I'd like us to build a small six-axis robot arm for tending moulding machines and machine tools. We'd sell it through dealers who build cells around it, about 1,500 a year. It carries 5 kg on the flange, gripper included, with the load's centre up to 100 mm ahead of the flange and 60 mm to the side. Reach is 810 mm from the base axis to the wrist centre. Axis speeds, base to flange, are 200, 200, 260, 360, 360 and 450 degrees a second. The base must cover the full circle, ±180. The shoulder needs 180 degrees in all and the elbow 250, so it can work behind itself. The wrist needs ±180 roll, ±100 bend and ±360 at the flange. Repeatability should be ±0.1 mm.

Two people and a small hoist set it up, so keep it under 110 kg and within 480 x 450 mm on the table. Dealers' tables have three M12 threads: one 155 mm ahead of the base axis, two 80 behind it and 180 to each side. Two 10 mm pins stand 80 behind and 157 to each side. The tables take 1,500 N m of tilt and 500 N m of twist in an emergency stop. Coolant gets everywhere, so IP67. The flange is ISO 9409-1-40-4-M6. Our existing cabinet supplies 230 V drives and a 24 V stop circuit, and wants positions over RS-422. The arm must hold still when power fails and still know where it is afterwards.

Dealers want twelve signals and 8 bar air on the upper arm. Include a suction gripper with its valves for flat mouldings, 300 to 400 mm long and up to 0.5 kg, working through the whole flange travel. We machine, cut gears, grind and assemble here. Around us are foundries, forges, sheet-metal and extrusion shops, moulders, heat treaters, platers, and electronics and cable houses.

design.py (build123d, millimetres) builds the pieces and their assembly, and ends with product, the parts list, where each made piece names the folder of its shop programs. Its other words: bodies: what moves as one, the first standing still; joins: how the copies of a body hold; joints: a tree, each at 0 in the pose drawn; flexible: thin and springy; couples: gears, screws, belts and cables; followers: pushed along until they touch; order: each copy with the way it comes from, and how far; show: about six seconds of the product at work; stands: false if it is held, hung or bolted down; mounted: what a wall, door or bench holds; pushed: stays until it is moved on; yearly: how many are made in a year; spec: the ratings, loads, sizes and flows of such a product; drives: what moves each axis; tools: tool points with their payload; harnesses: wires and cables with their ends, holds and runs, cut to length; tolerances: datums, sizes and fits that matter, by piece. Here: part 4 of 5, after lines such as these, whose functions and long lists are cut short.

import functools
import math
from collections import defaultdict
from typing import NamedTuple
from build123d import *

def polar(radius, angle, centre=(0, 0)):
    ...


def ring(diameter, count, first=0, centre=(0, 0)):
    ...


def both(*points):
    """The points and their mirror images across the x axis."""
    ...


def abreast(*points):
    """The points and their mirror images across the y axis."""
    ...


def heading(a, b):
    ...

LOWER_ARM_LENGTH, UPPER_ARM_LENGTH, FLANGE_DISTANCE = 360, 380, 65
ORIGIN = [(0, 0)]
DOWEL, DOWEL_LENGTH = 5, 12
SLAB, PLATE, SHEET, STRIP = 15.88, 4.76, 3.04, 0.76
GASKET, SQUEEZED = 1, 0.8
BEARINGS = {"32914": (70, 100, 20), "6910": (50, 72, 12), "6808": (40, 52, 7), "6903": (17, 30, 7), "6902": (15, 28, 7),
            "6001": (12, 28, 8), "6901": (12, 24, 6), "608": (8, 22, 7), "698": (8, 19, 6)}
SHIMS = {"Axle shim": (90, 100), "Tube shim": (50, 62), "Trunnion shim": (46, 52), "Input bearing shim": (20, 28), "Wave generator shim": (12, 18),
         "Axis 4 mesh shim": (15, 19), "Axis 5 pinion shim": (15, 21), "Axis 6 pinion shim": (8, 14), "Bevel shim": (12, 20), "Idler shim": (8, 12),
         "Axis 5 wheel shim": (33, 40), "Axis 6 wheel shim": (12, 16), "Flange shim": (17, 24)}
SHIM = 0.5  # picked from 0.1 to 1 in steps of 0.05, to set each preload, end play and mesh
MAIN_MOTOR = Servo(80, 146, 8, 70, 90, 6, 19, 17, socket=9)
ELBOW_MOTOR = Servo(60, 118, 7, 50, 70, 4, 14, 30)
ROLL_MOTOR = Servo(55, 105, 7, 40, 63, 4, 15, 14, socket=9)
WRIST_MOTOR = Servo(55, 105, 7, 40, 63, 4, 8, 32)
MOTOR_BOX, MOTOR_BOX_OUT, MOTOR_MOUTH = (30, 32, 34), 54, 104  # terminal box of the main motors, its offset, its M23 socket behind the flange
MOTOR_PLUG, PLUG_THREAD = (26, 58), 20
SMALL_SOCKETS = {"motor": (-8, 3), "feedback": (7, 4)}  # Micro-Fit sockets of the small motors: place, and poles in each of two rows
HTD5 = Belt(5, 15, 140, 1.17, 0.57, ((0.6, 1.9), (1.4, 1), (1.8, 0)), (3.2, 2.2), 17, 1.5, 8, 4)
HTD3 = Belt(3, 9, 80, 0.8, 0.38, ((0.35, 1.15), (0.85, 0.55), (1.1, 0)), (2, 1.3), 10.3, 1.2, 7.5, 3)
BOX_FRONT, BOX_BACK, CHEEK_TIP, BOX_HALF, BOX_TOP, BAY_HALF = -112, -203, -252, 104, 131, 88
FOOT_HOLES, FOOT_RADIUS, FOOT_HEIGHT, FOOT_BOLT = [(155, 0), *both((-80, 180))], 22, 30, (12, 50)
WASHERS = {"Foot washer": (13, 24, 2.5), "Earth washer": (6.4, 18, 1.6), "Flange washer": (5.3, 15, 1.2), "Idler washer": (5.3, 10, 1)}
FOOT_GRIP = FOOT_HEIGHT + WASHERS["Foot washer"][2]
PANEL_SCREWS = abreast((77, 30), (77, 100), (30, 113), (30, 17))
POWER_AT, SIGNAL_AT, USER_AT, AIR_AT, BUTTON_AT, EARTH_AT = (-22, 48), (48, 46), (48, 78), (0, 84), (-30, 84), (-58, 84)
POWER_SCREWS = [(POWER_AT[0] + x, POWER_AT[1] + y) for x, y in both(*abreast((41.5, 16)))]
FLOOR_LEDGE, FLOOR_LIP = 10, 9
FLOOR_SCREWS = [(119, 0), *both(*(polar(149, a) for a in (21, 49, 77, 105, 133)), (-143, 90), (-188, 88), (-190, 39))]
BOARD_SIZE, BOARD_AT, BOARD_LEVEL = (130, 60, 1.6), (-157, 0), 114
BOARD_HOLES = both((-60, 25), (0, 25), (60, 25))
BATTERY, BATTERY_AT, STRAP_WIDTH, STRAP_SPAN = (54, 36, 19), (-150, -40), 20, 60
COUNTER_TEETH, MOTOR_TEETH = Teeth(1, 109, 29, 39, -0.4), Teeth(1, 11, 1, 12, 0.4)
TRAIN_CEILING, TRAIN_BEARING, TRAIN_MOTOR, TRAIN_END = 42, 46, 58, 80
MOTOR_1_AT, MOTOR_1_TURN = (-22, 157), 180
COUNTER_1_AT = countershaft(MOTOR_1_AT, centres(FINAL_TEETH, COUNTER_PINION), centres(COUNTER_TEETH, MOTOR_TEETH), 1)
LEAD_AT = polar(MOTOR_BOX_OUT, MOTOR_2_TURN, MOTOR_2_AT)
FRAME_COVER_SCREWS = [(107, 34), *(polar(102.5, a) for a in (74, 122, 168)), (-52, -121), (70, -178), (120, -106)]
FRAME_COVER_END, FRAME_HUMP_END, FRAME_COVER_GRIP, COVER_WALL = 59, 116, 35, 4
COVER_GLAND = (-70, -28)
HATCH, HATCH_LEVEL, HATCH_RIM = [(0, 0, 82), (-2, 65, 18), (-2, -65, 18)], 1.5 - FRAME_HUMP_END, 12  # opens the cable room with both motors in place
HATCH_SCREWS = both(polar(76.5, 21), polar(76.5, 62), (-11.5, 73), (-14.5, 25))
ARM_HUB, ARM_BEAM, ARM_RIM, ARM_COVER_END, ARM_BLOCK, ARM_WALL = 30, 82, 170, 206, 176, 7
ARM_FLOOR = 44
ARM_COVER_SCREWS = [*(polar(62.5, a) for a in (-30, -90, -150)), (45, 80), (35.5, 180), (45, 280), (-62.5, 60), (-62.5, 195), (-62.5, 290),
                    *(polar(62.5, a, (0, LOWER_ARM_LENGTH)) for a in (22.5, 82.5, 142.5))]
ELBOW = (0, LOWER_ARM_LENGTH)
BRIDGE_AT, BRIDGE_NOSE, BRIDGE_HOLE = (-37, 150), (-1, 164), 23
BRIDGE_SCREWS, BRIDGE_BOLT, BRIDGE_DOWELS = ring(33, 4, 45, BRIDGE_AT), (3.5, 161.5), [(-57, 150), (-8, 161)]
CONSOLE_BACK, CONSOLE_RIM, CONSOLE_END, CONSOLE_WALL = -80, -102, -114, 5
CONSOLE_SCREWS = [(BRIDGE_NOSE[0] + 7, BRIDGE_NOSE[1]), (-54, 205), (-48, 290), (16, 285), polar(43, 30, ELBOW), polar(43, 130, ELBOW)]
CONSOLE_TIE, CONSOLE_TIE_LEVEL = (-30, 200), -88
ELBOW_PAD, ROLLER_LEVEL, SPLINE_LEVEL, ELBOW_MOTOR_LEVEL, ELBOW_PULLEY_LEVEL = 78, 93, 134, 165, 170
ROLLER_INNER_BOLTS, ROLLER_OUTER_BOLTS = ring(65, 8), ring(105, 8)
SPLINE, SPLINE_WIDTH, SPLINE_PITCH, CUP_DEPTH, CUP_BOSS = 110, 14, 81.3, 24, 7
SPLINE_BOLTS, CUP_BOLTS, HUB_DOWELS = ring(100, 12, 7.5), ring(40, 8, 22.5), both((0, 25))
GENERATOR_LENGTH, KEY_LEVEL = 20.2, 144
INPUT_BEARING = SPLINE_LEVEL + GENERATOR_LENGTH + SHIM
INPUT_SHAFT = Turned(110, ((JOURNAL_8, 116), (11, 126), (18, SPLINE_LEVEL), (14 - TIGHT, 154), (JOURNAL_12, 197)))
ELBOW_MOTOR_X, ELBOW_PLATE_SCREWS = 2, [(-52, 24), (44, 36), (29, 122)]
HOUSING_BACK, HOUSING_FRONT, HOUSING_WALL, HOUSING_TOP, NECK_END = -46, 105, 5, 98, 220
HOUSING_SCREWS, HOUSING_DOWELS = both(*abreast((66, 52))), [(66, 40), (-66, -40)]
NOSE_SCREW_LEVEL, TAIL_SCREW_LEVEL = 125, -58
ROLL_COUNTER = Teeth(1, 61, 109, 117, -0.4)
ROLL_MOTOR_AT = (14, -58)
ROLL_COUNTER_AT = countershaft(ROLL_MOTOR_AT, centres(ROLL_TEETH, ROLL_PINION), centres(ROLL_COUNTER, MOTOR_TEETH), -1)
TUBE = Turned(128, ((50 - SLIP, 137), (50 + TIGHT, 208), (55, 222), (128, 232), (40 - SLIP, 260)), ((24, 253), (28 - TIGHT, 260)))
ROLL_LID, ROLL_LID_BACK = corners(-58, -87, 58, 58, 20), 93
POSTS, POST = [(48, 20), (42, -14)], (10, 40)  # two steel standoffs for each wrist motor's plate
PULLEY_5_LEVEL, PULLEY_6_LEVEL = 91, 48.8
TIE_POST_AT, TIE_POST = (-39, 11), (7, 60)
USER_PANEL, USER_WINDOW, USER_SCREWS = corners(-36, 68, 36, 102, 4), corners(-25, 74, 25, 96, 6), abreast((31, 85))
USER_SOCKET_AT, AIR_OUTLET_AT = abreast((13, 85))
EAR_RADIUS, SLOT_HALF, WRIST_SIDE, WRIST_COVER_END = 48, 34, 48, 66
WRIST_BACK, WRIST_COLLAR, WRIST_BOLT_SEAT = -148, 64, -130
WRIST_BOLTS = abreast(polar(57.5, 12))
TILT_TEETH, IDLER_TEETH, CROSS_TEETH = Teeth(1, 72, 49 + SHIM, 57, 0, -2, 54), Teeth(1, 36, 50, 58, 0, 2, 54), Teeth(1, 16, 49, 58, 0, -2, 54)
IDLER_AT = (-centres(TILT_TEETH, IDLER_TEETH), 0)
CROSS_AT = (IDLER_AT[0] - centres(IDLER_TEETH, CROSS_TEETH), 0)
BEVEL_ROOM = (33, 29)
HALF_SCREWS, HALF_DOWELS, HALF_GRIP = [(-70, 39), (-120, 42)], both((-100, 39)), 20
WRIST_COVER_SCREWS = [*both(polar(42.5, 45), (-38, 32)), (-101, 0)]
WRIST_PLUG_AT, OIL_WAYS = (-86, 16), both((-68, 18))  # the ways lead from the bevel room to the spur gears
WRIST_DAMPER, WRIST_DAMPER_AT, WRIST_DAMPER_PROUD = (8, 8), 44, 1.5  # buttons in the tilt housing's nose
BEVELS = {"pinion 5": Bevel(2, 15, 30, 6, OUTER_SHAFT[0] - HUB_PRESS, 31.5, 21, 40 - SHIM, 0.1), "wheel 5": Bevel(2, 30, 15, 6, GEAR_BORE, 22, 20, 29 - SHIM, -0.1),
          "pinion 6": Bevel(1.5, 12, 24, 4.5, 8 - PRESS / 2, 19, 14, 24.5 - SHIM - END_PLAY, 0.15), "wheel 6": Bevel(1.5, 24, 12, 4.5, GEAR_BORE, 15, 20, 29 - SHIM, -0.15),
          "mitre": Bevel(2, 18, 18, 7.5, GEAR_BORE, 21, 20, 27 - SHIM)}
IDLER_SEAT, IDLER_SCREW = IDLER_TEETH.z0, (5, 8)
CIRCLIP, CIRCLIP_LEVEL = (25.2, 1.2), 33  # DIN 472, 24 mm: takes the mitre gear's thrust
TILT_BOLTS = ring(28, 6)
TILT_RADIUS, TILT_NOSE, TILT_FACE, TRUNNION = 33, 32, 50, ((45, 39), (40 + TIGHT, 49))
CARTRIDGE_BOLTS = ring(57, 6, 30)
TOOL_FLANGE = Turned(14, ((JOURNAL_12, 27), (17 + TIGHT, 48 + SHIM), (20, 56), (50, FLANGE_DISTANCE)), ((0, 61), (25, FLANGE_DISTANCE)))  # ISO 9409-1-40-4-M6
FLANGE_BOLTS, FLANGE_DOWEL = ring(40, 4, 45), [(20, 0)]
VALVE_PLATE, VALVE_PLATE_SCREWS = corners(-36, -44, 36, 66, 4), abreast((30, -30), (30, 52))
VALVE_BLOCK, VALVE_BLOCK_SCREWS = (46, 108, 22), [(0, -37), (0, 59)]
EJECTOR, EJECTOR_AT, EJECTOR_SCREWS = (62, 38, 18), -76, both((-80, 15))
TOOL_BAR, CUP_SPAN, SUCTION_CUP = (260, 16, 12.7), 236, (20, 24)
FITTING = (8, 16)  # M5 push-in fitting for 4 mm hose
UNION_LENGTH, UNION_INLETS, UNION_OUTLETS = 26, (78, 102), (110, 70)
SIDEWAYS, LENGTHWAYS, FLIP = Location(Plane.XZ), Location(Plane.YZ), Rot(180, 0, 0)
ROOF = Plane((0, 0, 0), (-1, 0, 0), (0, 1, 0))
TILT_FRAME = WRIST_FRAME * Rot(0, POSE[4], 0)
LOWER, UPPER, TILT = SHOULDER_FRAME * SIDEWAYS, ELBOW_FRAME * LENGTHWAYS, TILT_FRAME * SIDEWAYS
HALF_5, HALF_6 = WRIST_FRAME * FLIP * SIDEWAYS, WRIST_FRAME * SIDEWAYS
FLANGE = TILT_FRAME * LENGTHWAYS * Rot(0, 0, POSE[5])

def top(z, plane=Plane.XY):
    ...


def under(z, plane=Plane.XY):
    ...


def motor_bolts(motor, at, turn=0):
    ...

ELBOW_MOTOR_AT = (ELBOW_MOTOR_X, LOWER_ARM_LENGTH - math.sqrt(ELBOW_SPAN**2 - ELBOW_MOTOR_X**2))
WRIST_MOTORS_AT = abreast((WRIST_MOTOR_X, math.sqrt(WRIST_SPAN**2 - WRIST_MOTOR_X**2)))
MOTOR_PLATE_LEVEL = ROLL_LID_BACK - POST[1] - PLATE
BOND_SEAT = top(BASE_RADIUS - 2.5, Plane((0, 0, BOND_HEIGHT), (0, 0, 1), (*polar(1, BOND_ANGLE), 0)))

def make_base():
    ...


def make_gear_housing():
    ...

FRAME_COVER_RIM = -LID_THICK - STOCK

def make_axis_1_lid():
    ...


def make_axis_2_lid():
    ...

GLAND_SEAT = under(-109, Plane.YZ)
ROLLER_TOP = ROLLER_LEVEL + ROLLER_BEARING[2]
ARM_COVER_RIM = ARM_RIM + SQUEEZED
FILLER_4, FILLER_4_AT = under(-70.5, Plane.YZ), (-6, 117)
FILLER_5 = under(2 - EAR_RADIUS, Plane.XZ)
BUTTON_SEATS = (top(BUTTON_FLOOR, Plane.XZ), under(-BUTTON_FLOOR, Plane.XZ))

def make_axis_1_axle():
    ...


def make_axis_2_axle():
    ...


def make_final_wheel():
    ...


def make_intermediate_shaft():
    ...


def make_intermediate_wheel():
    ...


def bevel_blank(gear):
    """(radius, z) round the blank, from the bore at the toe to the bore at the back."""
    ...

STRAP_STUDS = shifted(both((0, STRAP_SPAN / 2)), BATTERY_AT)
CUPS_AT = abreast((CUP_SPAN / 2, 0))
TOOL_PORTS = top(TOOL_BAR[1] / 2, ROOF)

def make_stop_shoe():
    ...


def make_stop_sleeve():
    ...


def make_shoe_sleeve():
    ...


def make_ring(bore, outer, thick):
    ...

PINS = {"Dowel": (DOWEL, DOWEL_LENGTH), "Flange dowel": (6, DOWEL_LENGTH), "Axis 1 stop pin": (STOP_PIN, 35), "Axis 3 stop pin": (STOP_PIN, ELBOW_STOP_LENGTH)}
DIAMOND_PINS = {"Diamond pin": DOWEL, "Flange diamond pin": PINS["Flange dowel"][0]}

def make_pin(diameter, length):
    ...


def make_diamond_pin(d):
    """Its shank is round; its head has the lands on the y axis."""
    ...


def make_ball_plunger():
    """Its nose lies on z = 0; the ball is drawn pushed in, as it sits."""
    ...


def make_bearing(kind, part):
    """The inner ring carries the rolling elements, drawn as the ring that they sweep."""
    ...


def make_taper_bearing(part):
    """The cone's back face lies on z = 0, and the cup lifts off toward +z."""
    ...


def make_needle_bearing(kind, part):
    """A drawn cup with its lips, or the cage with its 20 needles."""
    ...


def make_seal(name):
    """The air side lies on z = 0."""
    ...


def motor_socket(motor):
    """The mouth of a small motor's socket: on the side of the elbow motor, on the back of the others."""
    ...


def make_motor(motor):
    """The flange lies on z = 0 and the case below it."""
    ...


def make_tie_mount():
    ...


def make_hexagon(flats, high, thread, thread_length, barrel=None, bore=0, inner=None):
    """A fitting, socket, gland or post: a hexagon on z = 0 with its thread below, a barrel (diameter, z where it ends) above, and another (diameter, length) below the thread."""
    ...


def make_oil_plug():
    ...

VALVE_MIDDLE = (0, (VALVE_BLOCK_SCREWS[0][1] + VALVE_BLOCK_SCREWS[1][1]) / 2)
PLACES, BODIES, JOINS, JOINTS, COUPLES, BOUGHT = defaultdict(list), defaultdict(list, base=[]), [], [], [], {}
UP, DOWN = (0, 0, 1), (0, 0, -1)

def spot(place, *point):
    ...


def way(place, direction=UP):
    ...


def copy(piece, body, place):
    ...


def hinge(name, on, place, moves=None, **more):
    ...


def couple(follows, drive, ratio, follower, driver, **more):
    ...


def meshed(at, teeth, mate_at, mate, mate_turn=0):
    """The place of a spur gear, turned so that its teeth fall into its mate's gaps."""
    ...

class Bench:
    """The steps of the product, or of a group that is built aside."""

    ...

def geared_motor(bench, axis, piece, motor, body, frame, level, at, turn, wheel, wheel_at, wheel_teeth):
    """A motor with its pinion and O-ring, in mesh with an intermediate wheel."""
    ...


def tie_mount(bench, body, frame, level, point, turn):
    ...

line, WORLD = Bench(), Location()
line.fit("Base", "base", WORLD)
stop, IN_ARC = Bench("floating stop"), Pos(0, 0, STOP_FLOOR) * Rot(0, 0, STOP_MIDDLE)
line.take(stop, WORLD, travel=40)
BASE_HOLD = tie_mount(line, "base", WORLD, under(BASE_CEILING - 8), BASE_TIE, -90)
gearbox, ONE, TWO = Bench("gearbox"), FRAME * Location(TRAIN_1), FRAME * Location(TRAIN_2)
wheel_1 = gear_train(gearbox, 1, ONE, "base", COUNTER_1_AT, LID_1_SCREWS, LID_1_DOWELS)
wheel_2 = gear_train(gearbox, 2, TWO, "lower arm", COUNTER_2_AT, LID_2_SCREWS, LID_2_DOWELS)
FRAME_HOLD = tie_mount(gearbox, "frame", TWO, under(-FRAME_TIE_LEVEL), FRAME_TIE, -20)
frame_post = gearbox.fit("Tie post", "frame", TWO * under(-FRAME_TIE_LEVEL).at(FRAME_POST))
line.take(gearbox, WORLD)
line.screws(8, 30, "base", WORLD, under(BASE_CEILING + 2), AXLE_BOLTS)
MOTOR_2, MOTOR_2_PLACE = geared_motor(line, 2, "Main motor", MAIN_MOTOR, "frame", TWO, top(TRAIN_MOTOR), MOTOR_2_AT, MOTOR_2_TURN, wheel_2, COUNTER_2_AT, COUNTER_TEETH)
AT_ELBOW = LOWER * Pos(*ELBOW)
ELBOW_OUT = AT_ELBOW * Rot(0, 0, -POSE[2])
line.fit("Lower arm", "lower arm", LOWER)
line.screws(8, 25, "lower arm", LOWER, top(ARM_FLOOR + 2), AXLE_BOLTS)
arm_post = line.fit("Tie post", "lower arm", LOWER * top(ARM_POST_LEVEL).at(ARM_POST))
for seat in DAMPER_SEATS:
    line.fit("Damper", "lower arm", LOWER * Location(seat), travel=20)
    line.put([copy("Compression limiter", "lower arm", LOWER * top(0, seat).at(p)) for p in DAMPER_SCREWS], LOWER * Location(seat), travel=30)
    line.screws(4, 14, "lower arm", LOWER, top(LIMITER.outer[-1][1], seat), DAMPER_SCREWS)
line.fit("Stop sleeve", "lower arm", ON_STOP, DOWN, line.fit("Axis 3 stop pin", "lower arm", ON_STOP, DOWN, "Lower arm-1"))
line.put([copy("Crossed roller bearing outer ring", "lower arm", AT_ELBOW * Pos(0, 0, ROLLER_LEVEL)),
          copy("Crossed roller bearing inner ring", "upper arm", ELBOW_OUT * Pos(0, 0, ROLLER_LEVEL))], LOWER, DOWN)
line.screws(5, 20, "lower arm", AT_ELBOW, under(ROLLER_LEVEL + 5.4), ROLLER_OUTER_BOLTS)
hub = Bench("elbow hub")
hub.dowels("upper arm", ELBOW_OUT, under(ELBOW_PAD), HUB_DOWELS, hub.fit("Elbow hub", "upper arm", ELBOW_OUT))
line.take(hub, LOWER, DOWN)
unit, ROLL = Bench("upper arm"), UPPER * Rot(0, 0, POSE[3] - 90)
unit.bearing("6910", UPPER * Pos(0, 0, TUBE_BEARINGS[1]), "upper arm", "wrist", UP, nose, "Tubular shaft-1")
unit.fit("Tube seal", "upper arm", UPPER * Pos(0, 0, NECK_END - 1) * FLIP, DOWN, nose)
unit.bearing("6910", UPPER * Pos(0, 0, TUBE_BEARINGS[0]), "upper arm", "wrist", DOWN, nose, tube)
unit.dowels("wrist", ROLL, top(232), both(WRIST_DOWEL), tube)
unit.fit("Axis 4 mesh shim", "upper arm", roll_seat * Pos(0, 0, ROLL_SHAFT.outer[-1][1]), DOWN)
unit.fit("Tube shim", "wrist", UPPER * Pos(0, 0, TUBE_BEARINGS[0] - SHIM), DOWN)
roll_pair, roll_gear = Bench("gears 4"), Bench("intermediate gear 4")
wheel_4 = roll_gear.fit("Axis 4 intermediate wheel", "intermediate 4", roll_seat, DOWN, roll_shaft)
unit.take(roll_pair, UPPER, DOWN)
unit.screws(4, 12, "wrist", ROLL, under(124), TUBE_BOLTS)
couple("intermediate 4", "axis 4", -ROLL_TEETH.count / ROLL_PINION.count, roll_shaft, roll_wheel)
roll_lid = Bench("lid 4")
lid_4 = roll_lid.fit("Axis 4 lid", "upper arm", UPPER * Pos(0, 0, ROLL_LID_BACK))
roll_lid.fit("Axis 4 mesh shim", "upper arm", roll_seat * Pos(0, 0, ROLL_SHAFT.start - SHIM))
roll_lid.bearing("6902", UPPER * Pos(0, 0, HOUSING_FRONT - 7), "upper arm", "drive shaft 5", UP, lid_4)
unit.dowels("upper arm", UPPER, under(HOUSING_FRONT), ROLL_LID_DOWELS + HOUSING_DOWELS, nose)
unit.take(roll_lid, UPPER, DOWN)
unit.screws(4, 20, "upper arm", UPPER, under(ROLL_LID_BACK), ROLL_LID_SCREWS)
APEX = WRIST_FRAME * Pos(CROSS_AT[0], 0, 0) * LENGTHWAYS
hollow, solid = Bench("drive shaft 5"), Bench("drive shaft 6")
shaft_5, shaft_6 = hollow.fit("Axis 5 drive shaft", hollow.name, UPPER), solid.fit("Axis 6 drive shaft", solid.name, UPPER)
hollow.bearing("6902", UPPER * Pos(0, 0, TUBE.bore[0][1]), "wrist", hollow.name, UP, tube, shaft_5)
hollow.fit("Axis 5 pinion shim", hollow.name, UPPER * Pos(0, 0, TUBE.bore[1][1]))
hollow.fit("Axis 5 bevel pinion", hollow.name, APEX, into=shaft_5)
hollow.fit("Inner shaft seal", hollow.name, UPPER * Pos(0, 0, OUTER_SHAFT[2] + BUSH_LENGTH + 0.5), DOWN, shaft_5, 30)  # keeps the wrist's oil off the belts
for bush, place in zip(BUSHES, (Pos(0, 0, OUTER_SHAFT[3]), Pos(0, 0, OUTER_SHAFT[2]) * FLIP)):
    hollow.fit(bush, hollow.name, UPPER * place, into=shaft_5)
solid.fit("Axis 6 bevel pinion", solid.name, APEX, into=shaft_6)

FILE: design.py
solid.fit("Axis 6 pinion shim", solid.name, APEX * Pos(0, 0, -BEVELS["pinion 6"].hub_end - SHIM), DOWN, travel=260)
for shafts in (hollow, solid):
    unit.take(shafts, UPPER, travel=260)
    hinge(shafts.name, "wrist", UPPER * Pos(0, 0, TUBE.bore[0][1]))
unit.fit("Drive shaft seal", "upper arm", UPPER * Pos(0, 0, ROLL_LID_BACK - 0.3), DOWN, lid_4)
large = [unit.pulley("Axis 5 pulley", "drive shaft 5", UPPER * Pos(0, 0, PULLEY_5_LEVEL) * Rot(0, 0, heading((0, 0), WRIST_MOTORS_AT[0]) - 60) * FLIP, UP, shaft_5),
         unit.pulley("Axis 6 pulley", "drive shaft 6", UPPER * Pos(0, 0, PULLEY_6_LEVEL) * Rot(0, 0, heading((0, 0), WRIST_MOTORS_AT[1])), DOWN, shaft_6)]
MOTOR_4, MOTOR_4_PLACE = geared_motor(unit, 4, "Axis 4 motor", ROLL_MOTOR, "upper arm", UPPER, under(ROLL_LID_BACK), ROLL_MOTOR_AT, 0, wheel_4, ROLL_COUNTER_AT, ROLL_COUNTER)
TO_BELT, WRIST_MOTORS = HTD3.hub_length + HTD3.rim + HTD3.face / 2, []
BELT_LEVELS = (PULLEY_5_LEVEL - TO_BELT, PULLEY_6_LEVEL + TO_BELT)
unit.put([copy("Motor standoff", "upper arm", UPPER * under(ROLL_LID_BACK).at(p)) for p in abreast(*POSTS)], UPPER, DOWN)
# Each endless belt is looped over its pulleys with the motor's plate slid in; the plate is then drawn taut in its slots and screwed down
for n, at, level, driven, side in zip((5, 6), WRIST_MOTORS_AT, BELT_LEVELS, large, (1, -1)):
    motor, place = Bench(f"motor {n}"), UPPER * Pos(*at, MOTOR_PLATE_LEVEL)
    WRIST_MOTORS.append((names := motor.motor("Wrist motor", "upper arm", f"motor {n}", place), place))
    turned_over = Pos(0, 0, MOTOR_PLATE_LEVEL + PLATE / 2) * Rot(0, 90 - 90 * side, 0) * Pos(0, 0, -PLATE / 2)
    motor.fit("Wrist motor plate", "upper arm", UPPER * turned_over, (0, 0, side))
    motor.screws(4, 12, "upper arm", place, under(-WRIST_MOTOR.flange), motor_bolts(WRIST_MOTOR, (0, 0)))
    seat = UPPER * Pos(*at, level) * Rot(0, 0, heading((0, 0), at)) * (Location() if side > 0 else FLIP) * Pos(0, 0, -TO_BELT)
    driver = motor.pulley("Wrist motor pulley", f"motor {n}", seat, (0, 0, side), names[1])
    unit.take(motor, UPPER, DOWN)
    belt = unit.fit("Wrist belt", "upper arm", UPPER * Pos(0, 0, level) * Rot(0, 0, heading((0, 0), at)), in_place="wound")
    COUPLES.append({"follows": f"motor {n}", "drive": f"drive shaft {n}", "between": [driver, driven], "belt": belt})
    unit.screws(5, 12, "upper arm", UPPER, under(MOTOR_PLATE_LEVEL), [(side * x, y) for x, y in POSTS])
elbow_post = unit.fit("Tie post", "upper arm", UPPER * under(MOTOR_PLATE_LEVEL).at(TIE_POST_AT))
unit.fit("Oil plug", "upper arm", UPPER * FILLER_4.at(FILLER_4_AT))
housing = unit.fit("Upper arm housing", "upper arm", UPPER, DOWN, travel=180)
unit.screws(6, 35, "upper arm", UPPER, top(NOSE_SCREW_LEVEL), HOUSING_SCREWS)
unit.fit("Sleeve seal", "upper arm", UPPER * under(ELBOW_PAD - 1, Plane.YZ).at((0, 0)), DOWN, housing)
ON_TOP = UPPER * top(HOUSING_TOP, ROOF).at((0, 0))
line.take(unit, LOWER, DOWN, 60)

# ---- Elbow drive and console
SPLINE_PLACE, ELBOW_TURN = AT_ELBOW * Pos(0, 0, SPLINE_LEVEL), Rot(0, 0, heading(ELBOW, ELBOW_MOTOR_AT))
line.screws(5, 40, "upper arm", ELBOW_OUT, top(ROLLER_TOP), ROLLER_INNER_BOLTS)
line.bearing("698", AT_ELBOW * Pos(0, 0, INPUT_SHAFT.start), "upper arm", "wave generator", UP, "Elbow hub-1", "Elbow input shaft-1")
flexspline = line.fit("Flexspline", "upper arm", ELBOW_OUT * Pos(0, 0, SPLINE_LEVEL))
line.screws(8, 20, "upper arm", ELBOW_OUT, top(SPLINE_LEVEL - CUP_DEPTH + CUP_BOSS), CUP_BOLTS)
line.fit("Circular spline", "lower arm", SPLINE_PLACE)
rotor, cap = Bench("wave generator"), Bench("input cap")
input_shaft = rotor.fit("Elbow input shaft", "wave generator", AT_ELBOW * ELBOW_TURN)
rotor.key(input_shaft, 14, "wave generator", AT_ELBOW * ELBOW_TURN, KEY_LEVEL)
generator = rotor.fit("Wave generator", "wave generator", SPLINE_PLACE * ELBOW_TURN)
line.take(rotor, LOWER)

line.fit("Wave generator shim", "wave generator", AT_ELBOW * Pos(0, 0, INPUT_BEARING - SHIM))
input_cap = cap.fit("Elbow input cap", "lower arm", AT_ELBOW)
cap.fit("Input bearing shim", "lower arm", AT_ELBOW * Pos(0, 0, INPUT_BEARING + 8), DOWN)
cap.bearing("6001", AT_ELBOW * Pos(0, 0, INPUT_BEARING), "lower arm", "wave generator", DOWN, input_cap, input_shaft)
line.take(cap, LOWER)
line.screws(5, 30, "lower arm", AT_ELBOW, top(155), SPLINE_BOLTS)
hinge("wave generator", "lower arm", SPLINE_PLACE)
couple("wave generator", "axis 3", 80, generator, flexspline, unit=True)
driven = line.pulley("Elbow pulley", "wave generator", AT_ELBOW * Pos(0, 0, ELBOW_PULLEY_LEVEL) * ELBOW_TURN, UP, input_shaft)
motor, MOTOR_3_PLACE = Bench("motor 3"), LOWER * Pos(*ELBOW_MOTOR_AT, ELBOW_MOTOR_LEVEL)
MOTOR_3 = motor.motor("Elbow motor", "lower arm", "motor 3", MOTOR_3_PLACE, MOTOR_3_PLACE * ELBOW_TURN)
motor.fit("Elbow motor plate", "lower arm", LOWER * Pos(0, 0, ELBOW_MOTOR_LEVEL))
motor.screws(4, 12, "lower arm", MOTOR_3_PLACE, under(-ELBOW_MOTOR.flange), motor_bolts(ELBOW_MOTOR, (0, 0)))
driver = motor.pulley("Elbow motor pulley", "motor 3", LOWER * Pos(*ELBOW_MOTOR_AT, ELBOW_PULLEY_LEVEL) * ELBOW_TURN, UP, MOTOR_3[1])
line.take(motor, LOWER)
belt = line.fit("Elbow belt", "lower arm", AT_ELBOW * Pos(0, 0, ELBOW_PULLEY_LEVEL + HTD5.hub_length + HTD5.rim + HTD5.face / 2) * ELBOW_TURN, in_place="wound")
COUPLES.append({"follows": "motor 3", "drive": "wave generator", "between": [driver, driven], "belt": belt})
line.screws(5, 16, "lower arm", LOWER, top(ELBOW_MOTOR_LEVEL + PLATE), ELBOW_PLATE_SCREWS)
bracket = Bench("console")
console = bracket.fit("Console", "lower arm", LOWER)
bracket.fit("Cable sleeve", "lower arm", AT_ELBOW, DOWN, console)
bracket.dowels("lower arm", LOWER, top(ARM_HUB), BRIDGE_DOWELS, console)
line.take(bracket, LOWER, DOWN, 120)
line.screws(4, 16, "lower arm", LOWER, under(ARM_HUB - 8), BRIDGE_SCREWS)
line.screws(6, 25, "lower arm", LOWER, top(ARM_FLOOR - 2), [BRIDGE_BOLT])
CONSOLE_HOLD = tie_mount(line, "lower arm", LOWER, under(CONSOLE_TIE_LEVEL), CONSOLE_TIE, 188)

# ---- Wrist
tilt, AXIS_6 = Bench("tilt housing"), TILT_FRAME * LENGTHWAYS
tilt_housing = tilt.fit("Tilt housing", "tilt housing", TILT)
for seat in BUTTON_SEATS:
    tilt.fit("Damper pin", "tilt housing", TILT * seat.at((WRIST_DAMPER_AT, 0)), into=tilt_housing, travel=20)
tilt.bearing("6901", TILT * Pos(0, 0, 27), "tilt housing", "mitre shaft", UP, tilt_housing, "Mitre shaft-1")
JOINS.append([tilt.fit("Circlip", "tilt housing", TILT * Pos(0, 0, CIRCLIP_LEVEL), travel=30), tilt_housing, "snap"])
tilt.fit("Mitre shaft spacer", "mitre shaft", TILT * Pos(0, 0, 33))
tilt.bearing("6901", TILT * Pos(0, 0, 43), "tilt housing", "mitre shaft", UP, tilt_housing, "Mitre shaft-1")
tilt.fit("Bevel shim", "mitre shaft", TILT * Pos(0, 0, BEVELS["mitre"].hub_end), path=[way(TILT, (0, 0, -20)), way(TILT, (90, 0, 0))])
cross_mitre = tilt.fit("Mitre gear", "mitre shaft", TILT * FLIP, path=[way(TILT, (0, 0, -19)), way(TILT, (90, 0, 0))])
tilt.fit("Mitre shaft", "mitre shaft", TILT, into=cross_mitre)
spindle = Bench("flange")
cartridge = spindle.fit("Bearing cartridge", "tilt housing", TILT * LENGTHWAYS)
spindle.bearing("6903", AXIS_6 * Pos(0, 0, 41), "tilt housing", "tool flange", UP, cartridge, "Tool flange-1")
spindle.fit("Flange shim", "tool flange", AXIS_6 * Pos(0, 0, TOOL_FLANGE.outer[1][1] - SHIM))
spindle.fit("Flange seal", "tilt housing", AXIS_6 * Pos(0, 0, 54) * FLIP, DOWN, cartridge)
flange = spindle.fit("Tool flange", "tool flange", FLANGE)
spindle.bearing("6903", AXIS_6 * Pos(0, 0, 27), "tilt housing", "tool flange", DOWN, cartridge, flange)
spindle.fit("Bevel shim", "tool flange", AXIS_6 * Pos(0, 0, BEVELS["mitre"].hub_end), DOWN)
flange_mitre = spindle.fit("Mitre gear", "tool flange", AXIS_6 * FLIP * Rot(0, 0, 180 / BEVELS["mitre"].count), into=flange)
ON_MITRE = AXIS_6 * FLIP * Pos(0, 0, bevel_blank(BEVELS["mitre"])[0][1])
spindle.fit("Flange washer", "tool flange", ON_MITRE, travel=20)  # with its screw, it keeps the flange from being pulled out
spindle.screws(5, 10, "tool flange", ON_MITRE, top(WASHERS["Flange washer"][2]), ORIGIN)
tilt.take(spindle, AXIS_6)
tilt.screws(3, 10, "tilt housing", TILT, top(54, Plane.YZ), CARTRIDGE_BOLTS)
wrist = Bench("wrist")
wrist.take(tilt, TILT)
# The wrist is a differential: the gears behind the mitre shaft turn with axes 5 and 6 together, and both belts with axis 4 as well.
hinge("mitre shaft", "tilt housing", TILT * Pos(0, 0, 38))
couple("mitre shaft", "axis 6", -1, cross_mitre, flange_mitre)
for n, frame, output in ((5, HALF_5, "axis 5"), (6, HALF_6, "mitre shaft")):
    side, cross, body, seat = Bench(f"wrist half {n}"), Bench(f"cross shaft {n}"), f"cross shaft {n}", frame * Pos(*CROSS_AT)
    half = side.fit("Wrist half", "wrist", frame)
    side.fit("Trunnion shim", "wrist", frame * Pos(0, 0, TRUNNION[0][1] + BEARINGS["6808"][2]), DOWN)
    side.bearing("6808", frame * Pos(0, 0, TRUNNION[0][1]), "wrist", "tilt housing", DOWN, half, tilt_housing)
    side.fit("Trunnion seal", "wrist", frame * Pos(0, 0, SLOT_HALF + 0.5), DOWN, half)
    shaft = cross.fit("Cross shaft", body, seat)
    cross.bearing("6901", seat * Pos(0, 0, 41), "wrist", body, DOWN, half, shaft)
    cross.fit("Cross shaft spacer", body, seat * Pos(0, 0, 35), DOWN)
    cross.bearing("6901", seat * Pos(0, 0, 29), "wrist", body, DOWN, half, shaft)
    bevel = BEVELS[f"wheel {n}"]
    cross.fit("Bevel shim", body, seat * Pos(0, 0, bevel.hub_end), DOWN)
    crown = cross.fit(f"Axis {n} bevel wheel", body, seat * FLIP * Rot(0, 0, 180 / bevel.count), into=shaft)
    side.take(cross, frame, DOWN, 80)
    side.fit("Idler pin", "wrist", frame * Pos(*IDLER_AT), into=half)
    if n == 5:
        side.dowels("wrist", frame, under(0), HALF_DOWELS, half)
    wrist.take(side, frame)
    idler = f"Idler gear-{n - 4}"
    hinge(f"idler {n}", "wrist", frame * Pos(*IDLER_AT, IDLER_SEAT))
    hinge(body, "wrist", seat * Pos(0, 0, BEVEL_ROOM[1]))
    couple(f"idler {n}", output, -TILT_TEETH.count / IDLER_TEETH.count, idler, f"Axis {n} wheel-1")
    couple(body, f"idler {n}", -IDLER_TEETH.count / CROSS_TEETH.count, shaft, idler)
    couple(f"drive shaft {n}", body, bevel.count / bevel.mate, f"Axis {n} bevel pinion-1", crown)
wrist.fit("Axis 5 wheel shim", "tilt housing", TILT * FLIP * Pos(0, 0, TRUNNION[1][1]))
wrist.fit("Axis 5 wheel", "tilt housing", TILT * FLIP)
wrist.screws(4, 12, "tilt housing", TILT * FLIP, top(54), TILT_BOLTS)
wrist.fit("Axis 6 wheel shim", "mitre shaft", HALF_6 * Pos(0, 0, TRUNNION[1][1]))
wrist.fit("Axis 6 wheel", "mitre shaft", HALF_6, into="Mitre shaft-1")
for n, frame in ((5, HALF_5), (6, HALF_6)):
    idler, seat = Bench(f"idler {n}"), frame * Pos(*IDLER_AT, IDLER_SEAT)
    gear = idler.fit("Idler gear", idler.name, frame * meshed(IDLER_AT, IDLER_TEETH, (0, 0), TILT_TEETH))
    idler.bearing("608", seat, idler.name, "wrist", UP, gear, f"Idler pin-{n - 4}")
    wrist.fit("Idler shim", "wrist", seat * Pos(0, 0, -SHIM))
    wrist.take(idler, frame, travel=40)
    wrist.fit("Idler washer", "wrist", on_ring := seat * Pos(0, 0, BEARINGS["608"][2]), travel=20)
    wrist.fit("Idler screw", "wrist", on_ring * Pos(0, 0, WASHERS["Idler washer"][2]), travel=20)
    wrist.screws(4, 30, "wrist", frame, top(HALF_GRIP), HALF_SCREWS)
    wrist.fit("Wrist cover", "wrist", frame)
    wrist.screws(3, 16, "wrist", frame, top(WRIST_SIDE + 10), WRIST_COVER_SCREWS)
    wrist.fit("Oil plug", "wrist", frame * FILLER_5.at(WRIST_PLUG_AT), travel=20)
line.take(wrist, UPPER, travel=80)
for bolt in WRIST_BOLTS:
    line.screws(5, 25, "wrist", ROLL, top(UPPER_ARM_LENGTH + WRIST_BOLT_SEAT), both(bolt), path=[way(ROLL, (0, 0, 28)), way(ROLL, (2 * bolt[0], 0, 0))])

# ---- Electrics and covers
BOARD = Pos(*BOARD_AT, BOARD_LEVEL) * Rot(0, 0, 90) * FLIP
BACK_PANEL = Location(Plane.YZ.offset(BOX_BACK - SQUEEZED - PLATE))
line.fit("Measurement board", "base", BOARD, path=[[0, 0, -45], [-150, 0, 0]])
line.screws(3, 8, "base", BOARD, top(BOARD_SIZE[2]), BOARD_HOLES)
panel = Bench("connector plate")
panel.fit("Connector plate", "base", BACK_PANEL)
for piece, at in (("Link socket", SIGNAL_AT), ("Signal socket", USER_AT), ("Air bulkhead", AIR_AT), ("Brake release button", BUTTON_AT), ("Power socket", POWER_AT)):
    panel.fit(piece, "base", BACK_PANEL * under(0).at(at))
panel.screws(4, 8, "base", BACK_PANEL, under(-4), POWER_SCREWS)
panel.screws(4, 6, "base", BACK_PANEL, top(PLATE + 0.8), [EARTH_AT])
line.gasket("Connector plate gasket", "base", WORLD, under(BOX_BACK, Plane.YZ))
line.take(panel, BACK_PANEL, DOWN)
line.screws(4, 12, "base", BACK_PANEL, under(0), PANEL_SCREWS)
line.fit("Motor plug", "frame", MOTOR_2_PLACE * Pos(MOTOR_BOX_OUT, 0, -MOTOR_MOUTH), travel=12)
outlets, ON_ROOF = Bench("user plate"), line.gasket("User plate gasket", "upper arm", ON_TOP, top(0))
outlets.fit("User plate", "upper arm", ON_ROOF)
outlets.fit("Signal socket", "upper arm", ON_ROOF * Pos(*USER_SOCKET_AT, PLATE))
outlets.fit("Air elbow", "upper arm", ON_ROOF * Pos(*AIR_OUTLET_AT, PLATE))
line.take(outlets, ON_ROOF, travel=40)
line.screws(4, 10, "upper arm", ON_ROOF, top(PLATE), USER_SCREWS)
ON_LID = line.gasket("Frame cover gasket", "frame", TWO, under(FRAME_COVER_RIM), 80)
line.fit("Frame cover", "frame", ON_LID, DOWN, travel=80)
line.screws(5, 45, "frame", ON_LID, under(FRAME_COVER_RIM - FRAME_COVER_GRIP), FRAME_COVER_SCREWS)
line.fit("Cable gland", "frame", ON_LID * GLAND_SEAT.at(COVER_GLAND), travel=20)
ON_HUMP = line.gasket("Hatch gasket", "frame", ON_LID, under(HATCH_LEVEL)) * Pos(0, 0, HATCH_LEVEL - SHEET)
line.fit("Hatch", "frame", ON_HUMP, DOWN, travel=20)
line.screws(4, 10, "frame", ON_HUMP, under(0), HATCH_SCREWS)
MOTOR_1, MOTOR_1_PLACE = geared_motor(line, 1, "Main motor", MAIN_MOTOR, "frame", ONE, top(TRAIN_MOTOR), MOTOR_1_AT, MOTOR_1_TURN, wheel_1, COUNTER_1_AT, COUNTER_TEETH)
line.fit("Motor plug", "frame", MOTOR_1_PLACE * Pos(MOTOR_BOX_OUT, 0, -MOTOR_MOUTH), travel=12)
line.gasket("Arm cover gasket", "lower arm", LOWER, top(ARM_RIM), 60)
line.fit("Lower arm cover", "lower arm", LOWER)
line.screws(4, 30, "lower arm", LOWER, top(ARM_COVER_RIM + 20), ARM_COVER_SCREWS)
ON_CONSOLE = line.gasket("Console gasket", "lower arm", LOWER, under(CONSOLE_RIM))
line.fit("Console cover", "lower arm", ON_CONSOLE, DOWN, travel=20)
line.screws(4, 16, "lower arm", ON_CONSOLE, under(CONSOLE_RIM - 7), CONSOLE_SCREWS)
ON_HOUSING = line.gasket("Rear cover gasket", "upper arm", UPPER, under(HOUSING_BACK), 80)
line.fit("Rear cover", "upper arm", ON_HOUSING, DOWN)
line.screws(5, 20, "upper arm", ON_HOUSING, under(TAIL_SCREW_LEVEL), HOUSING_SCREWS)
floor, ON_LEDGE = Bench("floor plate"), line.gasket("Floor gasket", "base", WORLD, under(FLOOR_LEDGE)) * Pos(0, 0, FLOOR_LEDGE)
floor.fit("Floor plate", "base", ON_LEDGE * Pos(0, 0, -SHEET))
for at in STRAP_STUDS:
    floor.fit("Clinch stud", "base", ON_LEDGE * Pos(*at, -SHEET), DOWN, "Floor plate-1", 20)
floor.fit("Battery pack", "base", ON_LEDGE * Pos(*BATTERY_AT))
floor.fit("Battery strap", "base", ON_LEDGE * Pos(*BATTERY_AT) * Rot(0, 0, 90))
JOINS.append(["Battery pack-1", "Battery strap-1", "clamp"])
floor.put([copy("Lock nut", "base", ON_LEDGE * Pos(*at, STRIP)) for at in STRAP_STUDS], WORLD, travel=20)
line.take(floor, WORLD, DOWN, 40)
line.screws(5, 12, "base", ON_LEDGE, under(-SHEET), FLOOR_SCREWS)
line.fit("Earth washer", "base", BOND_SEAT.at((0, 0)), travel=20)
line.screws(6, 8, "base", BOND_SEAT.at((0, 0)), top(WASHERS["Earth washer"][2]), ORIGIN)
line.put([copy("Foot washer", "base", Pos(*at, FOOT_HEIGHT)) for at in FOOT_HOLES], WORLD, travel=20)
line.put(FOOT_BOLTS := [copy("Foundation bolt", "base", Pos(*at, FOOT_GRIP)) for at in FOOT_HOLES], WORLD, travel=60)

# ---- Valve block and tool
VALVES, ON_WRIST, ON_FLANGE = ON_TOP * Pos(0, 0, PLATE), HALF_5 * Pos(0, 0, WRIST_COVER_END), FLANGE * Pos(0, 0, FLANGE_DISTANCE)
TOOL, STATOR = ON_FLANGE * Pos(0, 0, UNION_LENGTH), TILT * LENGTHWAYS * Pos(0, 0, FLANGE_DISTANCE)
line.fit("Valve plate", "upper arm", ON_TOP)
line.screws(4, 10, "upper arm", VALVES, top(0), VALVE_PLATE_SCREWS)
line.fit("Valve block", "upper arm", VALVES)
line.screws(4, 16, "upper arm", VALVES, top(12), VALVE_BLOCK_SCREWS)
line.fit("Vacuum ejector", "wrist", ON_WRIST)
line.screws(3, 20, "wrist", ON_WRIST, top(EJECTOR[2] - 5), EJECTOR_SCREWS)
line.fit("Flange diamond pin", "tool flange", ON_FLANGE * Pos(*FLANGE_DOWEL[0], -DOWEL_LENGTH / 2), into=flange)
line.put([union := copy("Rotary union rotor", "tool flange", ON_FLANGE), stator := copy("Rotary union stator", "tilt housing", STATOR)], TOOL)
line.fit("Flange dowel", "tool flange", TOOL * Pos(*FLANGE_DOWEL[0], -DOWEL_LENGTH / 2), into=union)
line.fit("Tool bar", "tool flange", TOOL)
line.screws(6, 40, "tool flange", TOOL, top(6), FLANGE_BOLTS)
for at in CUPS_AT:
    line.fit("Suction cup", "tool flange", TOOL * Pos(*at, TOOL_BAR[2]))
    line.fit("Hose fitting", "tool flange", TOOL * TOOL_PORTS.at((at[0], 5)), travel=20)


# Rails, all fed and fused in the controller's cabinet:
#   drives, 230 V three-phase, 4 A a motor at most (10 A peak): power socket 1 to 18, straight to motors 1 to 6; earth on 19 to 25
#   brakes, 24 V, 2 A: power socket 26 and 27, spliced to all six spring brakes. The cabinet's stop circuit cuts drives and brakes together;
#   the release button feeds the brakes from the standing 24 V on pin 28
#   measurement, 24 V, 0.15 A, with RS-422: link socket (8 poles, so the user's plug cannot enter) to J7 of the board; 7.2 V battery on J8; resolvers 1 to 6 on J1 to J6, at 4 V and 4 kHz,
#   each by three screened pairs, whose drains are joined and end on pin 7
#   user, 12 signals at 24 V, 0.5 A, and air at 8 bar: from the base to the upper arm, and on to the valve block
# Every wire and jacket in the moving bundle is insulated for 600 V. The ties beside each joint are closed with that axis in the middle of its range

BOARD_SOCKETS = {**{f"J{n + 1}": (x, 17) for n, x in enumerate((-49, -31, -13, 13, 31, 49))}, "J7": (44, -22), "J8": (-40, -22)}
LINK_NETS = ("+24V", "GND", "RX_P", "RX_N", "TX_N", "TX_P")


def resolver_nets(axis):
    return ("EXC_A" if axis < 4 else "EXC_B", "GND", f"SIN{axis}_P", f"SIN{axis}_N", f"COS{axis}_P", f"COS{axis}_N", "GND")


def resolver_pair(axis, pair):
    """One winding's screened pair. At a main motor it ends on the signal poles of the hybrid plug, at a small one on a plug of its own."""
    plug, offset = (f"motor {axis}", 6) if axis < 3 else (f"feedback {axis}", 0)
    pins = [(2 * pair + 1, COLOURS[2 * pair]), (2 * pair + 2, COLOURS[2 * pair + 1])] + [(7, "black")] * (pair == 0)
    return {"kind": "2x0.08 screened robot cable with drain, PTFE, 600 V", "d": 1.8, "from": f"resolver {axis}", "to": plug,
            "cores": [[resolver_nets(axis)[pin - 1], str(pin), str(pin + offset), colour, 0.035 if pin < 3 else 0.001] for pin, colour in pins]}


def led(frame, *points):
    return [spot(frame, *point) for point in points]


def end(on, by, place, point=(0, 0, 0), out=UP, **more):
    return {"on": on, "by": by, "at": spot(place, *point), "out": way(place, out), **more}


def place_of(name):
    piece, number = name.rsplit("-", 1)
    return PLACES[piece][int(number) - 1]


def contacts(name, by, depth, points):
    """The back of a panel socket or button."""
    place = place_of(name)
    return end(name, by, place, (0, 0, -depth), DOWN, pins={str(n): spot(place, *p, -depth) for n, p in enumerate(points, 1)})


def tie(on, place, point, along):
    return {"tie": on, "at": spot(place, *point), "along": way(place, along)}


def gland(name, **more):
    """It seals on the conduit of a motor's lead."""
    return {"by": name, "at": spot(place_of(name), 0, 0, 10), "along": way(place_of(name)), **more}


def hose(start, finish, d):
    return {"kind": "black PU air hose" + " for torsion" * (d == HOSE), "colour": "black", "d": d, "from": start, "to": finish}


def single(name, a, b, via, after=None, cover=None, **content):
    path = run("a", *via, "b", cover=cover) if cover else ["a", *via, "b"]
    return {"name": name, **({"after": after} if after else {}), "ends": {"a": a, "b": b}, "runs": [path], **(content or {"cables": [hose("a", "b", TOOL_HOSE)]})}


def run(*via, **more):
    return {"via": list(via), **more}


HOSE, TOOL_HOSE, X_WAY, Y_WAY, FLEX = 6, 4, (1, 0, 0), (0, 1, 0), "flex PTFE 600 V"
MOTOR_WIRES = {1: ("AWG20", 4), 2: ("AWG20", 4), 3: ("AWG22", 2.4), 4: ("AWG24", 1.4), 5: ("AWG24", 1.4), 6: ("AWG24", 1.4)}
COLOURS = ("white", "brown", "green", "yellow", "grey", "pink", "blue", "red", "black", "violet", "orange", "white")
M12_PINS, LINK_PINS = ring(10, 9) + ring(4, 3), ring(10, 7) + ORIGIN
SMALL_MOTORS = {3: (MOTOR_3, MOTOR_3_PLACE * motor_socket(ELBOW_MOTOR)), 4: (MOTOR_4, MOTOR_4_PLACE * motor_socket(ROLL_MOTOR)),
                **{n: (names, place * motor_socket(WRIST_MOTOR)) for n, (names, place) in zip((5, 6), WRIST_MOTORS)}}
USER_PLUG = {"by": "Micro-Fit 2x6", "at": spot(UPPER, -42, -52, -5), "row": way(UPPER, X_WAY), "body": "upper arm"}  # the harness parts from the upper arm under the rear cover
ARM_HARNESS = {
    "name": "Arm harness",
    "after": "Motor plug-1",
    "ends": {
        "power": contacts("Power socket-1", "spring", 14, [(8 * (k % 7 - 3), 4.5 * (k // 7 - 2.5)) for k in range(42)]),  # crimped contacts that latch in
        "user": contacts("Signal socket-1", "solder", 8, M12_PINS),
        "button": contacts("Brake release button-1", "solder", 20, abreast((3, 0))),
        "air": end("Air bulkhead-1", "fitting", place_of("Air bulkhead-1"), (0, 0, -9), DOWN),
        "earth": end("Connector plate-1", "ring M4", BACK_PANEL, (*EARTH_AT, PLATE), (0, -1, 0), row=X_WAY),
        "brake splice": {"by": "splice", "at": [-130, 8, 20], "along": X_WAY},
        "return splice": {"by": "splice", "at": [-130, 22, 22], "along": X_WAY},
        **{f"resolver {n}": {"board": "Measurement board-1", "ref": f"J{n}", "keyed": "numbered sleeves"} for n in MOTOR_WIRES},
        **{f"motor {n}": end(names[0], "M23", place_of(plug), (0, 0, MOTOR_PLUG[1]), drawn=plug, fitted_in_place=True, keyed="each reaches its own motor only")
           for n, names, plug in ((1, MOTOR_1, "Motor plug-2"), (2, MOTOR_2, "Motor plug-1"))},
        **{f"{use} {n}": end(names[0], f"Micro-Fit 2x{poles}", place, (x, 0, 0), row=way(place, X_WAY), keyed="numbered sleeves")
           for n, (names, place) in SMALL_MOTORS.items() for use, (x, poles) in SMALL_SOCKETS.items()},
        "user plug": {**USER_PLUG, "out": way(UPPER, DOWN), "mates": "User lead.a"},
        "air outlet": end("Air elbow-1", "fitting", place_of("Air elbow-1"), (-4.25, 0, -22), (-1, 0, 0)),
    },
    "holds": {
        "panel": {"at": [-84, 6, 34], "along": X_WAY},
        "fan": {"at": [-100, 0, 66], "along": X_WAY},
        "base": tie(*BASE_HOLD, (0, 0, 16), Y_WAY),
        "frame": tie(frame_post, TWO, (4.5, -78, -52), (*polar(1, 17), -0.3)),
        "lid": tie(*FRAME_HOLD, (0, 0, 10.5), Y_WAY),
        "gland 1": gland("Cable gland-2", after="Cable gland-2"),
        "gland 2": gland("Cable gland-1"),
        "lower arm": tie(arm_post, LOWER, (-38.5, 86, 120), (*polar(1, 98), 0)),
        "console": tie(*CONSOLE_HOLD, (0, 0, 14), Y_WAY),
        "upper arm": tie(elbow_post, UPPER, (TIE_POST_AT[0], 0, -5), (-1, 0, -0.5)),
        "tail": {"at": spot(UPPER, -56, 0, -44), "along": way(UPPER, DOWN)},
        **{f"fork {n}": {"at": spot(frame, *at), "along": way(frame, along)} for n, frame, at, along in (
            (3, LOWER, (-8, 152, 86), (0.3, -0.3, -1)), (4, UPPER, (11, -71, -66), (0.2, -0.2, 1)), (5, UPPER, (14, 18, -105), (0.7, 0.7, 0.1)), (6, UPPER, (-35, 14, -103), (0.3, 1, 0)))},
    },
    "runs": [
        run("power", 116, "panel"), run("user", 140, [-150, 32, 58], "panel"), run("air", 130, "panel"), run("brake splice", 54, "panel"), run("return splice", 55, "panel"),
        run("panel", 350, [-45, 0, 30], [-22, -42, 28], [-60, -92, 36], [-116, -80, 52], [-140, -40, 68], [-128, -8, 70], "fan", cover="ties"),  # service loop
        run("button", 128, "panel"), run("earth", 75, [-190, -60, 66], [-176, -44, 56], "power"),
        *(run(f"resolver {n}", length, "fan") for n, length in zip(MOTOR_WIRES, (80, 70, 62, 62, 70, 80))),
        run("fan", 28, "base"),
        run("base", 680, [-25, 18, 56], [20, 62, 40], [80, 58, 30], [104, 4, 28], [66, -34, 28], [20, -16, 38], [2, -2, 80], [0, -3, 130], [0, -5, 200], [-5, 8, 240], [-11, 50, 256], *led(TWO, (-66, -94, -32), (-34, -88, -43)), "frame"),
        run("frame", 210, *led(TWO, (28, -58, -52), (8, -38, -44), (-40, -54, -42), (-76, -67, -32), (-102, -70, -28)), "gland 1", cover="sleeve"),
        run("gland 1", 160, [-88, 92, 268], [-92, 112, 238], [-82, 142, 232], "motor 1", cover="conduit 7"),
        run("frame", 100, *led(TWO, (42, -80, -54)), "lid", cover="sleeve"),
        run("lid", 162, *led(TWO, (80, -156, -34), (*LEAD_AT, -8), (*LEAD_AT, 30)), "gland 2", cover="sleeve"), run("gland 2", 38, "motor 2", cover="conduit 7"),
        run("frame", 500, *led(TWO, (50, -50, -74), (52, -8, -96), (18, 5, -88), (1, 0, -50), (0, 0, -10), (0, 0, 80)), *led(LOWER, (-6, 8, 85), (-28, 36, 114)), "lower arm"),
        run("lower arm", 105, *led(LOWER, (-38, 128, 118), (-22, 152, 108)), "fork 3", cover="sleeve"),
        run("lower arm", 303, *led(LOWER, (-38, 134, 100), (*BRIDGE_AT, 50), (*BRIDGE_AT, 10), (-37, 145, -50), (-34, 163, -92)), "console", cover="ties"),
        run("console", 296, *led(LOWER, (-20, 265, -100), (-8, 325, -101), (-1, 356, -86), (*ELBOW, -50)), "upper arm"),
        run("upper arm", 46, *led(UPPER, (-53, 0, -20)), "tail"),
        run("tail", 140, *led(UPPER, (-44, -14, -78), (-15, -46, -92)), "fork 4", cover="sleeve"),
        run("tail", 125, *led(UPPER, (-46, -6, -86), (-14, -4, -107)), "fork 5", cover="sleeve"),
        run("tail", 80, *led(UPPER, (-50, -8, -82)), "fork 6", cover="sleeve"),
        *(run(f"fork {n}", length, f"{use} {n}") for n, lengths in zip(SMALL_MOTORS, ((37, 41), (40, 41), (45, 55), (45, 46))) for use, length in zip(SMALL_SOCKETS, lengths)),
        run("tail", 118, *led(UPPER, (-52, -24, -68), (-44, -49, -50)), "user plug", cover="braid"),
        run("tail", 394, *led(UPPER, (-36, -8, -72), (0, -14, -80), (38, -30, -55), (50, -38, 0), (54, -32, 48), (60, -6, 76), (60, 20, 83), (55, 48, 85), (46, 72, 84)), "air outlet"),
    ],
    "wires": [
        *([f"{phase}{n}", f"power.{3 * n + k - 2}", f"motor {n}.{k + 1}", f"{size} {FLEX} {colour}", amps]
          for n, (size, amps) in MOTOR_WIRES.items() for k, (phase, colour) in enumerate(zip("UVW", ("brown", "black", "grey")))),
        *(["PE", f"power.{18 + n}", f"motor {n}.4", f"{size} {FLEX} green-yellow"] for n, (size, _) in MOTOR_WIRES.items()),
        ["PE", "power.25", "earth.1", "AWG18 green-yellow"],
        ["BRAKE", "power.26", "brake splice.1", f"AWG20 {FLEX} red", 2], ["BRAKE_0V", "power.27", "return splice.1", f"AWG20 {FLEX} blue", 2],
        ["RELEASE_24V", "power.28", "button.1", f"AWG20 {FLEX} orange", 2], ["BRAKE", "button.2", "brake splice.1", f"AWG20 {FLEX} red", 2],
        *(["BRAKE", "brake splice.1", f"motor {n}.5", f"AWG26 {FLEX} red", 0.35] for n in MOTOR_WIRES),
        *(["BRAKE_0V", "return splice.1", f"motor {n}.6", f"AWG26 {FLEX} blue", 0.35] for n in MOTOR_WIRES),
        *([f"USER{n}", f"user.{n}", f"user plug.{n}", f"AWG26 {FLEX} {colour}", 0.5] for n, colour in enumerate(COLOURS, 1)),
    ],
    "cables": [
        *(resolver_pair(n, pair) for n in MOTOR_WIRES for pair in range(3)),
        hose("air", "air outlet", HOSE),
    ],
}
VALVE_FRONT = VALVE_MIDDLE[1] + VALVE_BLOCK[1] / 2
HARNESSES = [
    ARM_HARNESS,
    single("User lead", {**USER_PLUG, "out": way(UPPER), "mates": "Arm harness.user plug"}, contacts("Signal socket-2", "solder", 8, M12_PINS),
           [222, *led(UPPER, (-50, -44, 44), (-61, -22, 68), (-60, 10, 80), (-52, 45, 84), (-34, 72, 84))], "Motor plug-1", "braid",
           wires=[[f"USER{n}", f"a.{n}", f"b.{n}", f"AWG26 {FLEX} {colour}", 0.5] for n, colour in enumerate(COLOURS, 1)]),
    single("Controller link", contacts("Link socket-1", "solder", 8, LINK_PINS), {"board": "Measurement board-1", "ref": "J7"}, [190, [-160, 60, 30], [-132, 66, 50], [-150, 62, 74]], "Motor plug-1",
           wires=[[net, f"a.{n}", f"b.{n}", f"AWG26 {COLOURS[n]}", 0.15] for n, net in enumerate(LINK_NETS, 1)]),
    single("Battery lead", end("Battery pack-1", "lead", place_of("Battery pack-1"), (-BATTERY[0] / 2 + 5, -8, BATTERY[2])), {"board": "Measurement board-1", "ref": "J8"}, [140, [-160, -80, 60]], "Motor plug-1",
           wires=[["VBAT", "a.1", "b.1", "AWG24 red", 0.1], ["GND", "a.2", "b.3", "AWG24 black", 0.1]]),
    single("Valve cable", end("Signal socket-2", "M12 12", place_of("Signal socket-2"), (0, 0, 13), exit=way(VALVES, (-1, 0, 0))),
           end("Valve block-1", "lead", VALVES, (-VALVE_BLOCK[0] / 2, 14, 6), (-1, 0, 0)), [128, *led(VALVES, (-62, 55, 20))],
           cables=[{"kind": "4x0.14 cable", "d": 4, "from": "a", "to": "b", "cores": [[f"USER{n}", str(n), str(n), COLOURS[n - 1], 0.15] for n in range(1, 5)]}]),
    single("Supply hose", end("Air elbow-1", "fitting", place_of("Air elbow-1"), (-5.5, 0, 9), (-1, 0, 0)), end("Valve block-1", "fitting", VALVES, (-VALVE_BLOCK[0] / 2, 36, 6), (-1, 0, 0)),
           [83, *led(VALVES, (-46, 60, 8))], cables=[hose("a", "b", HOSE)]),
    *(single(f"Ejector hose {n}", end("Valve block-1", "fitting", VALVES, (x, VALVE_FRONT, 7), Y_WAY), end("Vacuum ejector-1", "fitting", ON_WRIST, (EJECTOR_AT - along, EJECTOR[1] / 2, 7), Y_WAY),
             [length, *led(UPPER, (-x, 104, 125), *points)])
      for n, x, along, length, points in ((1, 3.5, 22, 655, ((-28, 76, 180), (-66, 20, 196), (-66, -55, 212), (-10, -118, 232), (62, -70, 245), (84, 0, 262), (66, 52, 278))),
                                          (2, -3.5, 12, 645, ((-20, 84, 186), (-68, 28, 208), (-70, -40, 232), (-10, -92, 252), (62, -55, 262), (84, 5, 276), (66, 52, 289))))),
    *(single(f"Suction hose {n}", end("Vacuum ejector-1", "fitting", ON_WRIST, (EJECTOR_AT + along, -EJECTOR[1] / 2, 7), (0, -1, 0)),
             end(stator, "fitting", STATOR, (*polar(32, port), 9), (*polar(1, port), 0)),
             [385, *led(HALF_5, (along - 52, -56, 56), (along + 2, -66, -8), (along + 20, -30, -72)), *led(STATOR, (*polar(72, port), -6))])
      for n, along, port in zip((1, 2), (27, 12), UNION_INLETS)),
    *(single(f"Cup hose {n}", end(union, "fitting", ON_FLANGE, (*polar(25, port), 21), (*polar(1, port), 0)),
             end(f"Hose fitting-{n}", "fitting", place_of(f"Hose fitting-{n}"), (0, 0, FITTING[1])), [length, *led(TOOL, (x, sag, 0))])
      for n, port, length, x, sag in zip((1, 2), UNION_OUTLETS, (152, 185), (-66, 68), (72, 88))),
]


def copies(piece, shape):
    return [place * shape for place in PLACES[piece]]


if __name__ == "__main__":
    assembly = Compound(children=[
        *copies("Base", make_base()),  # Base

        *copies("Axis 1 stop pin", make_pin(*PINS["Axis 1 stop pin"])),  # Axis 1 stop pin
        *copies("Stop shoe", make_stop_shoe()),  # Stop shoe
        *copies("Shoe sleeve", make_shoe_sleeve()),  # Shoe sleeve
        *copies("Stop sleeve", make_stop_sleeve()),  # Stop sleeve
        *copies("Tie mount", make_tie_mount()),  # Tie mount
        *copies("Gear housing", make_gear_housing()),  # Gear housing
        *copies("Axle seal", make_seal("Axle seal")),  # Axle seal
        *copies("Bearing 32914 outer ring", make_taper_bearing("outer")),  # Bearing 32914 outer ring
        *copies("Bearing 32914 inner ring", make_taper_bearing("inner")),  # Bearing 32914 inner ring
        *copies("Bearing HK1516 cup", make_needle_bearing("HK1516", "cup")),  # Bearing HK1516 cup
        *copies("Bearing HK1516 needles", make_needle_bearing("HK1516", "needles")),  # Bearing HK1516 needles
        *copies("Bearing HK1512 cup", make_needle_bearing("HK1512", "cup")),  # Bearing HK1512 cup
        *copies("Bearing HK1512 needles", make_needle_bearing("HK1512", "needles")),  # Bearing HK1512 needles
        *copies("Ball plunger", make_ball_plunger()),  # Ball plunger
        *copies("Bearing 6001 outer ring", make_bearing("6001", "outer")),  # Bearing 6001 outer ring
        *copies("Bearing 6001 inner ring", make_bearing("6001", "inner")),  # Bearing 6001 inner ring
        *copies("Intermediate shaft", make_intermediate_shaft()),  # Intermediate shaft
        *copies("Intermediate wheel", make_intermediate_wheel()),  # Intermediate wheel
        *copies("Axis 1 axle", make_axis_1_axle()),  # Axis 1 axle
        *copies("Final wheel", make_final_wheel()),  # Final wheel
        *copies("Dowel", make_pin(*PINS["Dowel"])),  # Dowel
        *copies("Diamond pin", make_diamond_pin(DIAMOND_PINS["Diamond pin"])),  # Diamond pin
        *copies("Axis 1 lid", make_axis_1_lid()),  # Axis 1 lid
        *copies("Axle shim", make_ring(*SHIMS["Axle shim"], SHIM)),  # Axle shim
        *copies("Axis 2 axle", make_axis_2_axle()),  # Axis 2 axle
        *copies("Axis 2 lid", make_axis_2_lid()),  # Axis 2 lid
        *copies("Oil plug", make_oil_plug()),  # Oil plug
        *copies("Cable gland", make_hexagon(19, 4, 16, 5, (18, 16), 10.2)),  # Cable gland
        *copies("Tie post", make_hexagon(*TIE_POST, 4, 6)),  # Tie post
        *copies("Main motor", make_motor(MAIN_MOTOR)),  # Main motor
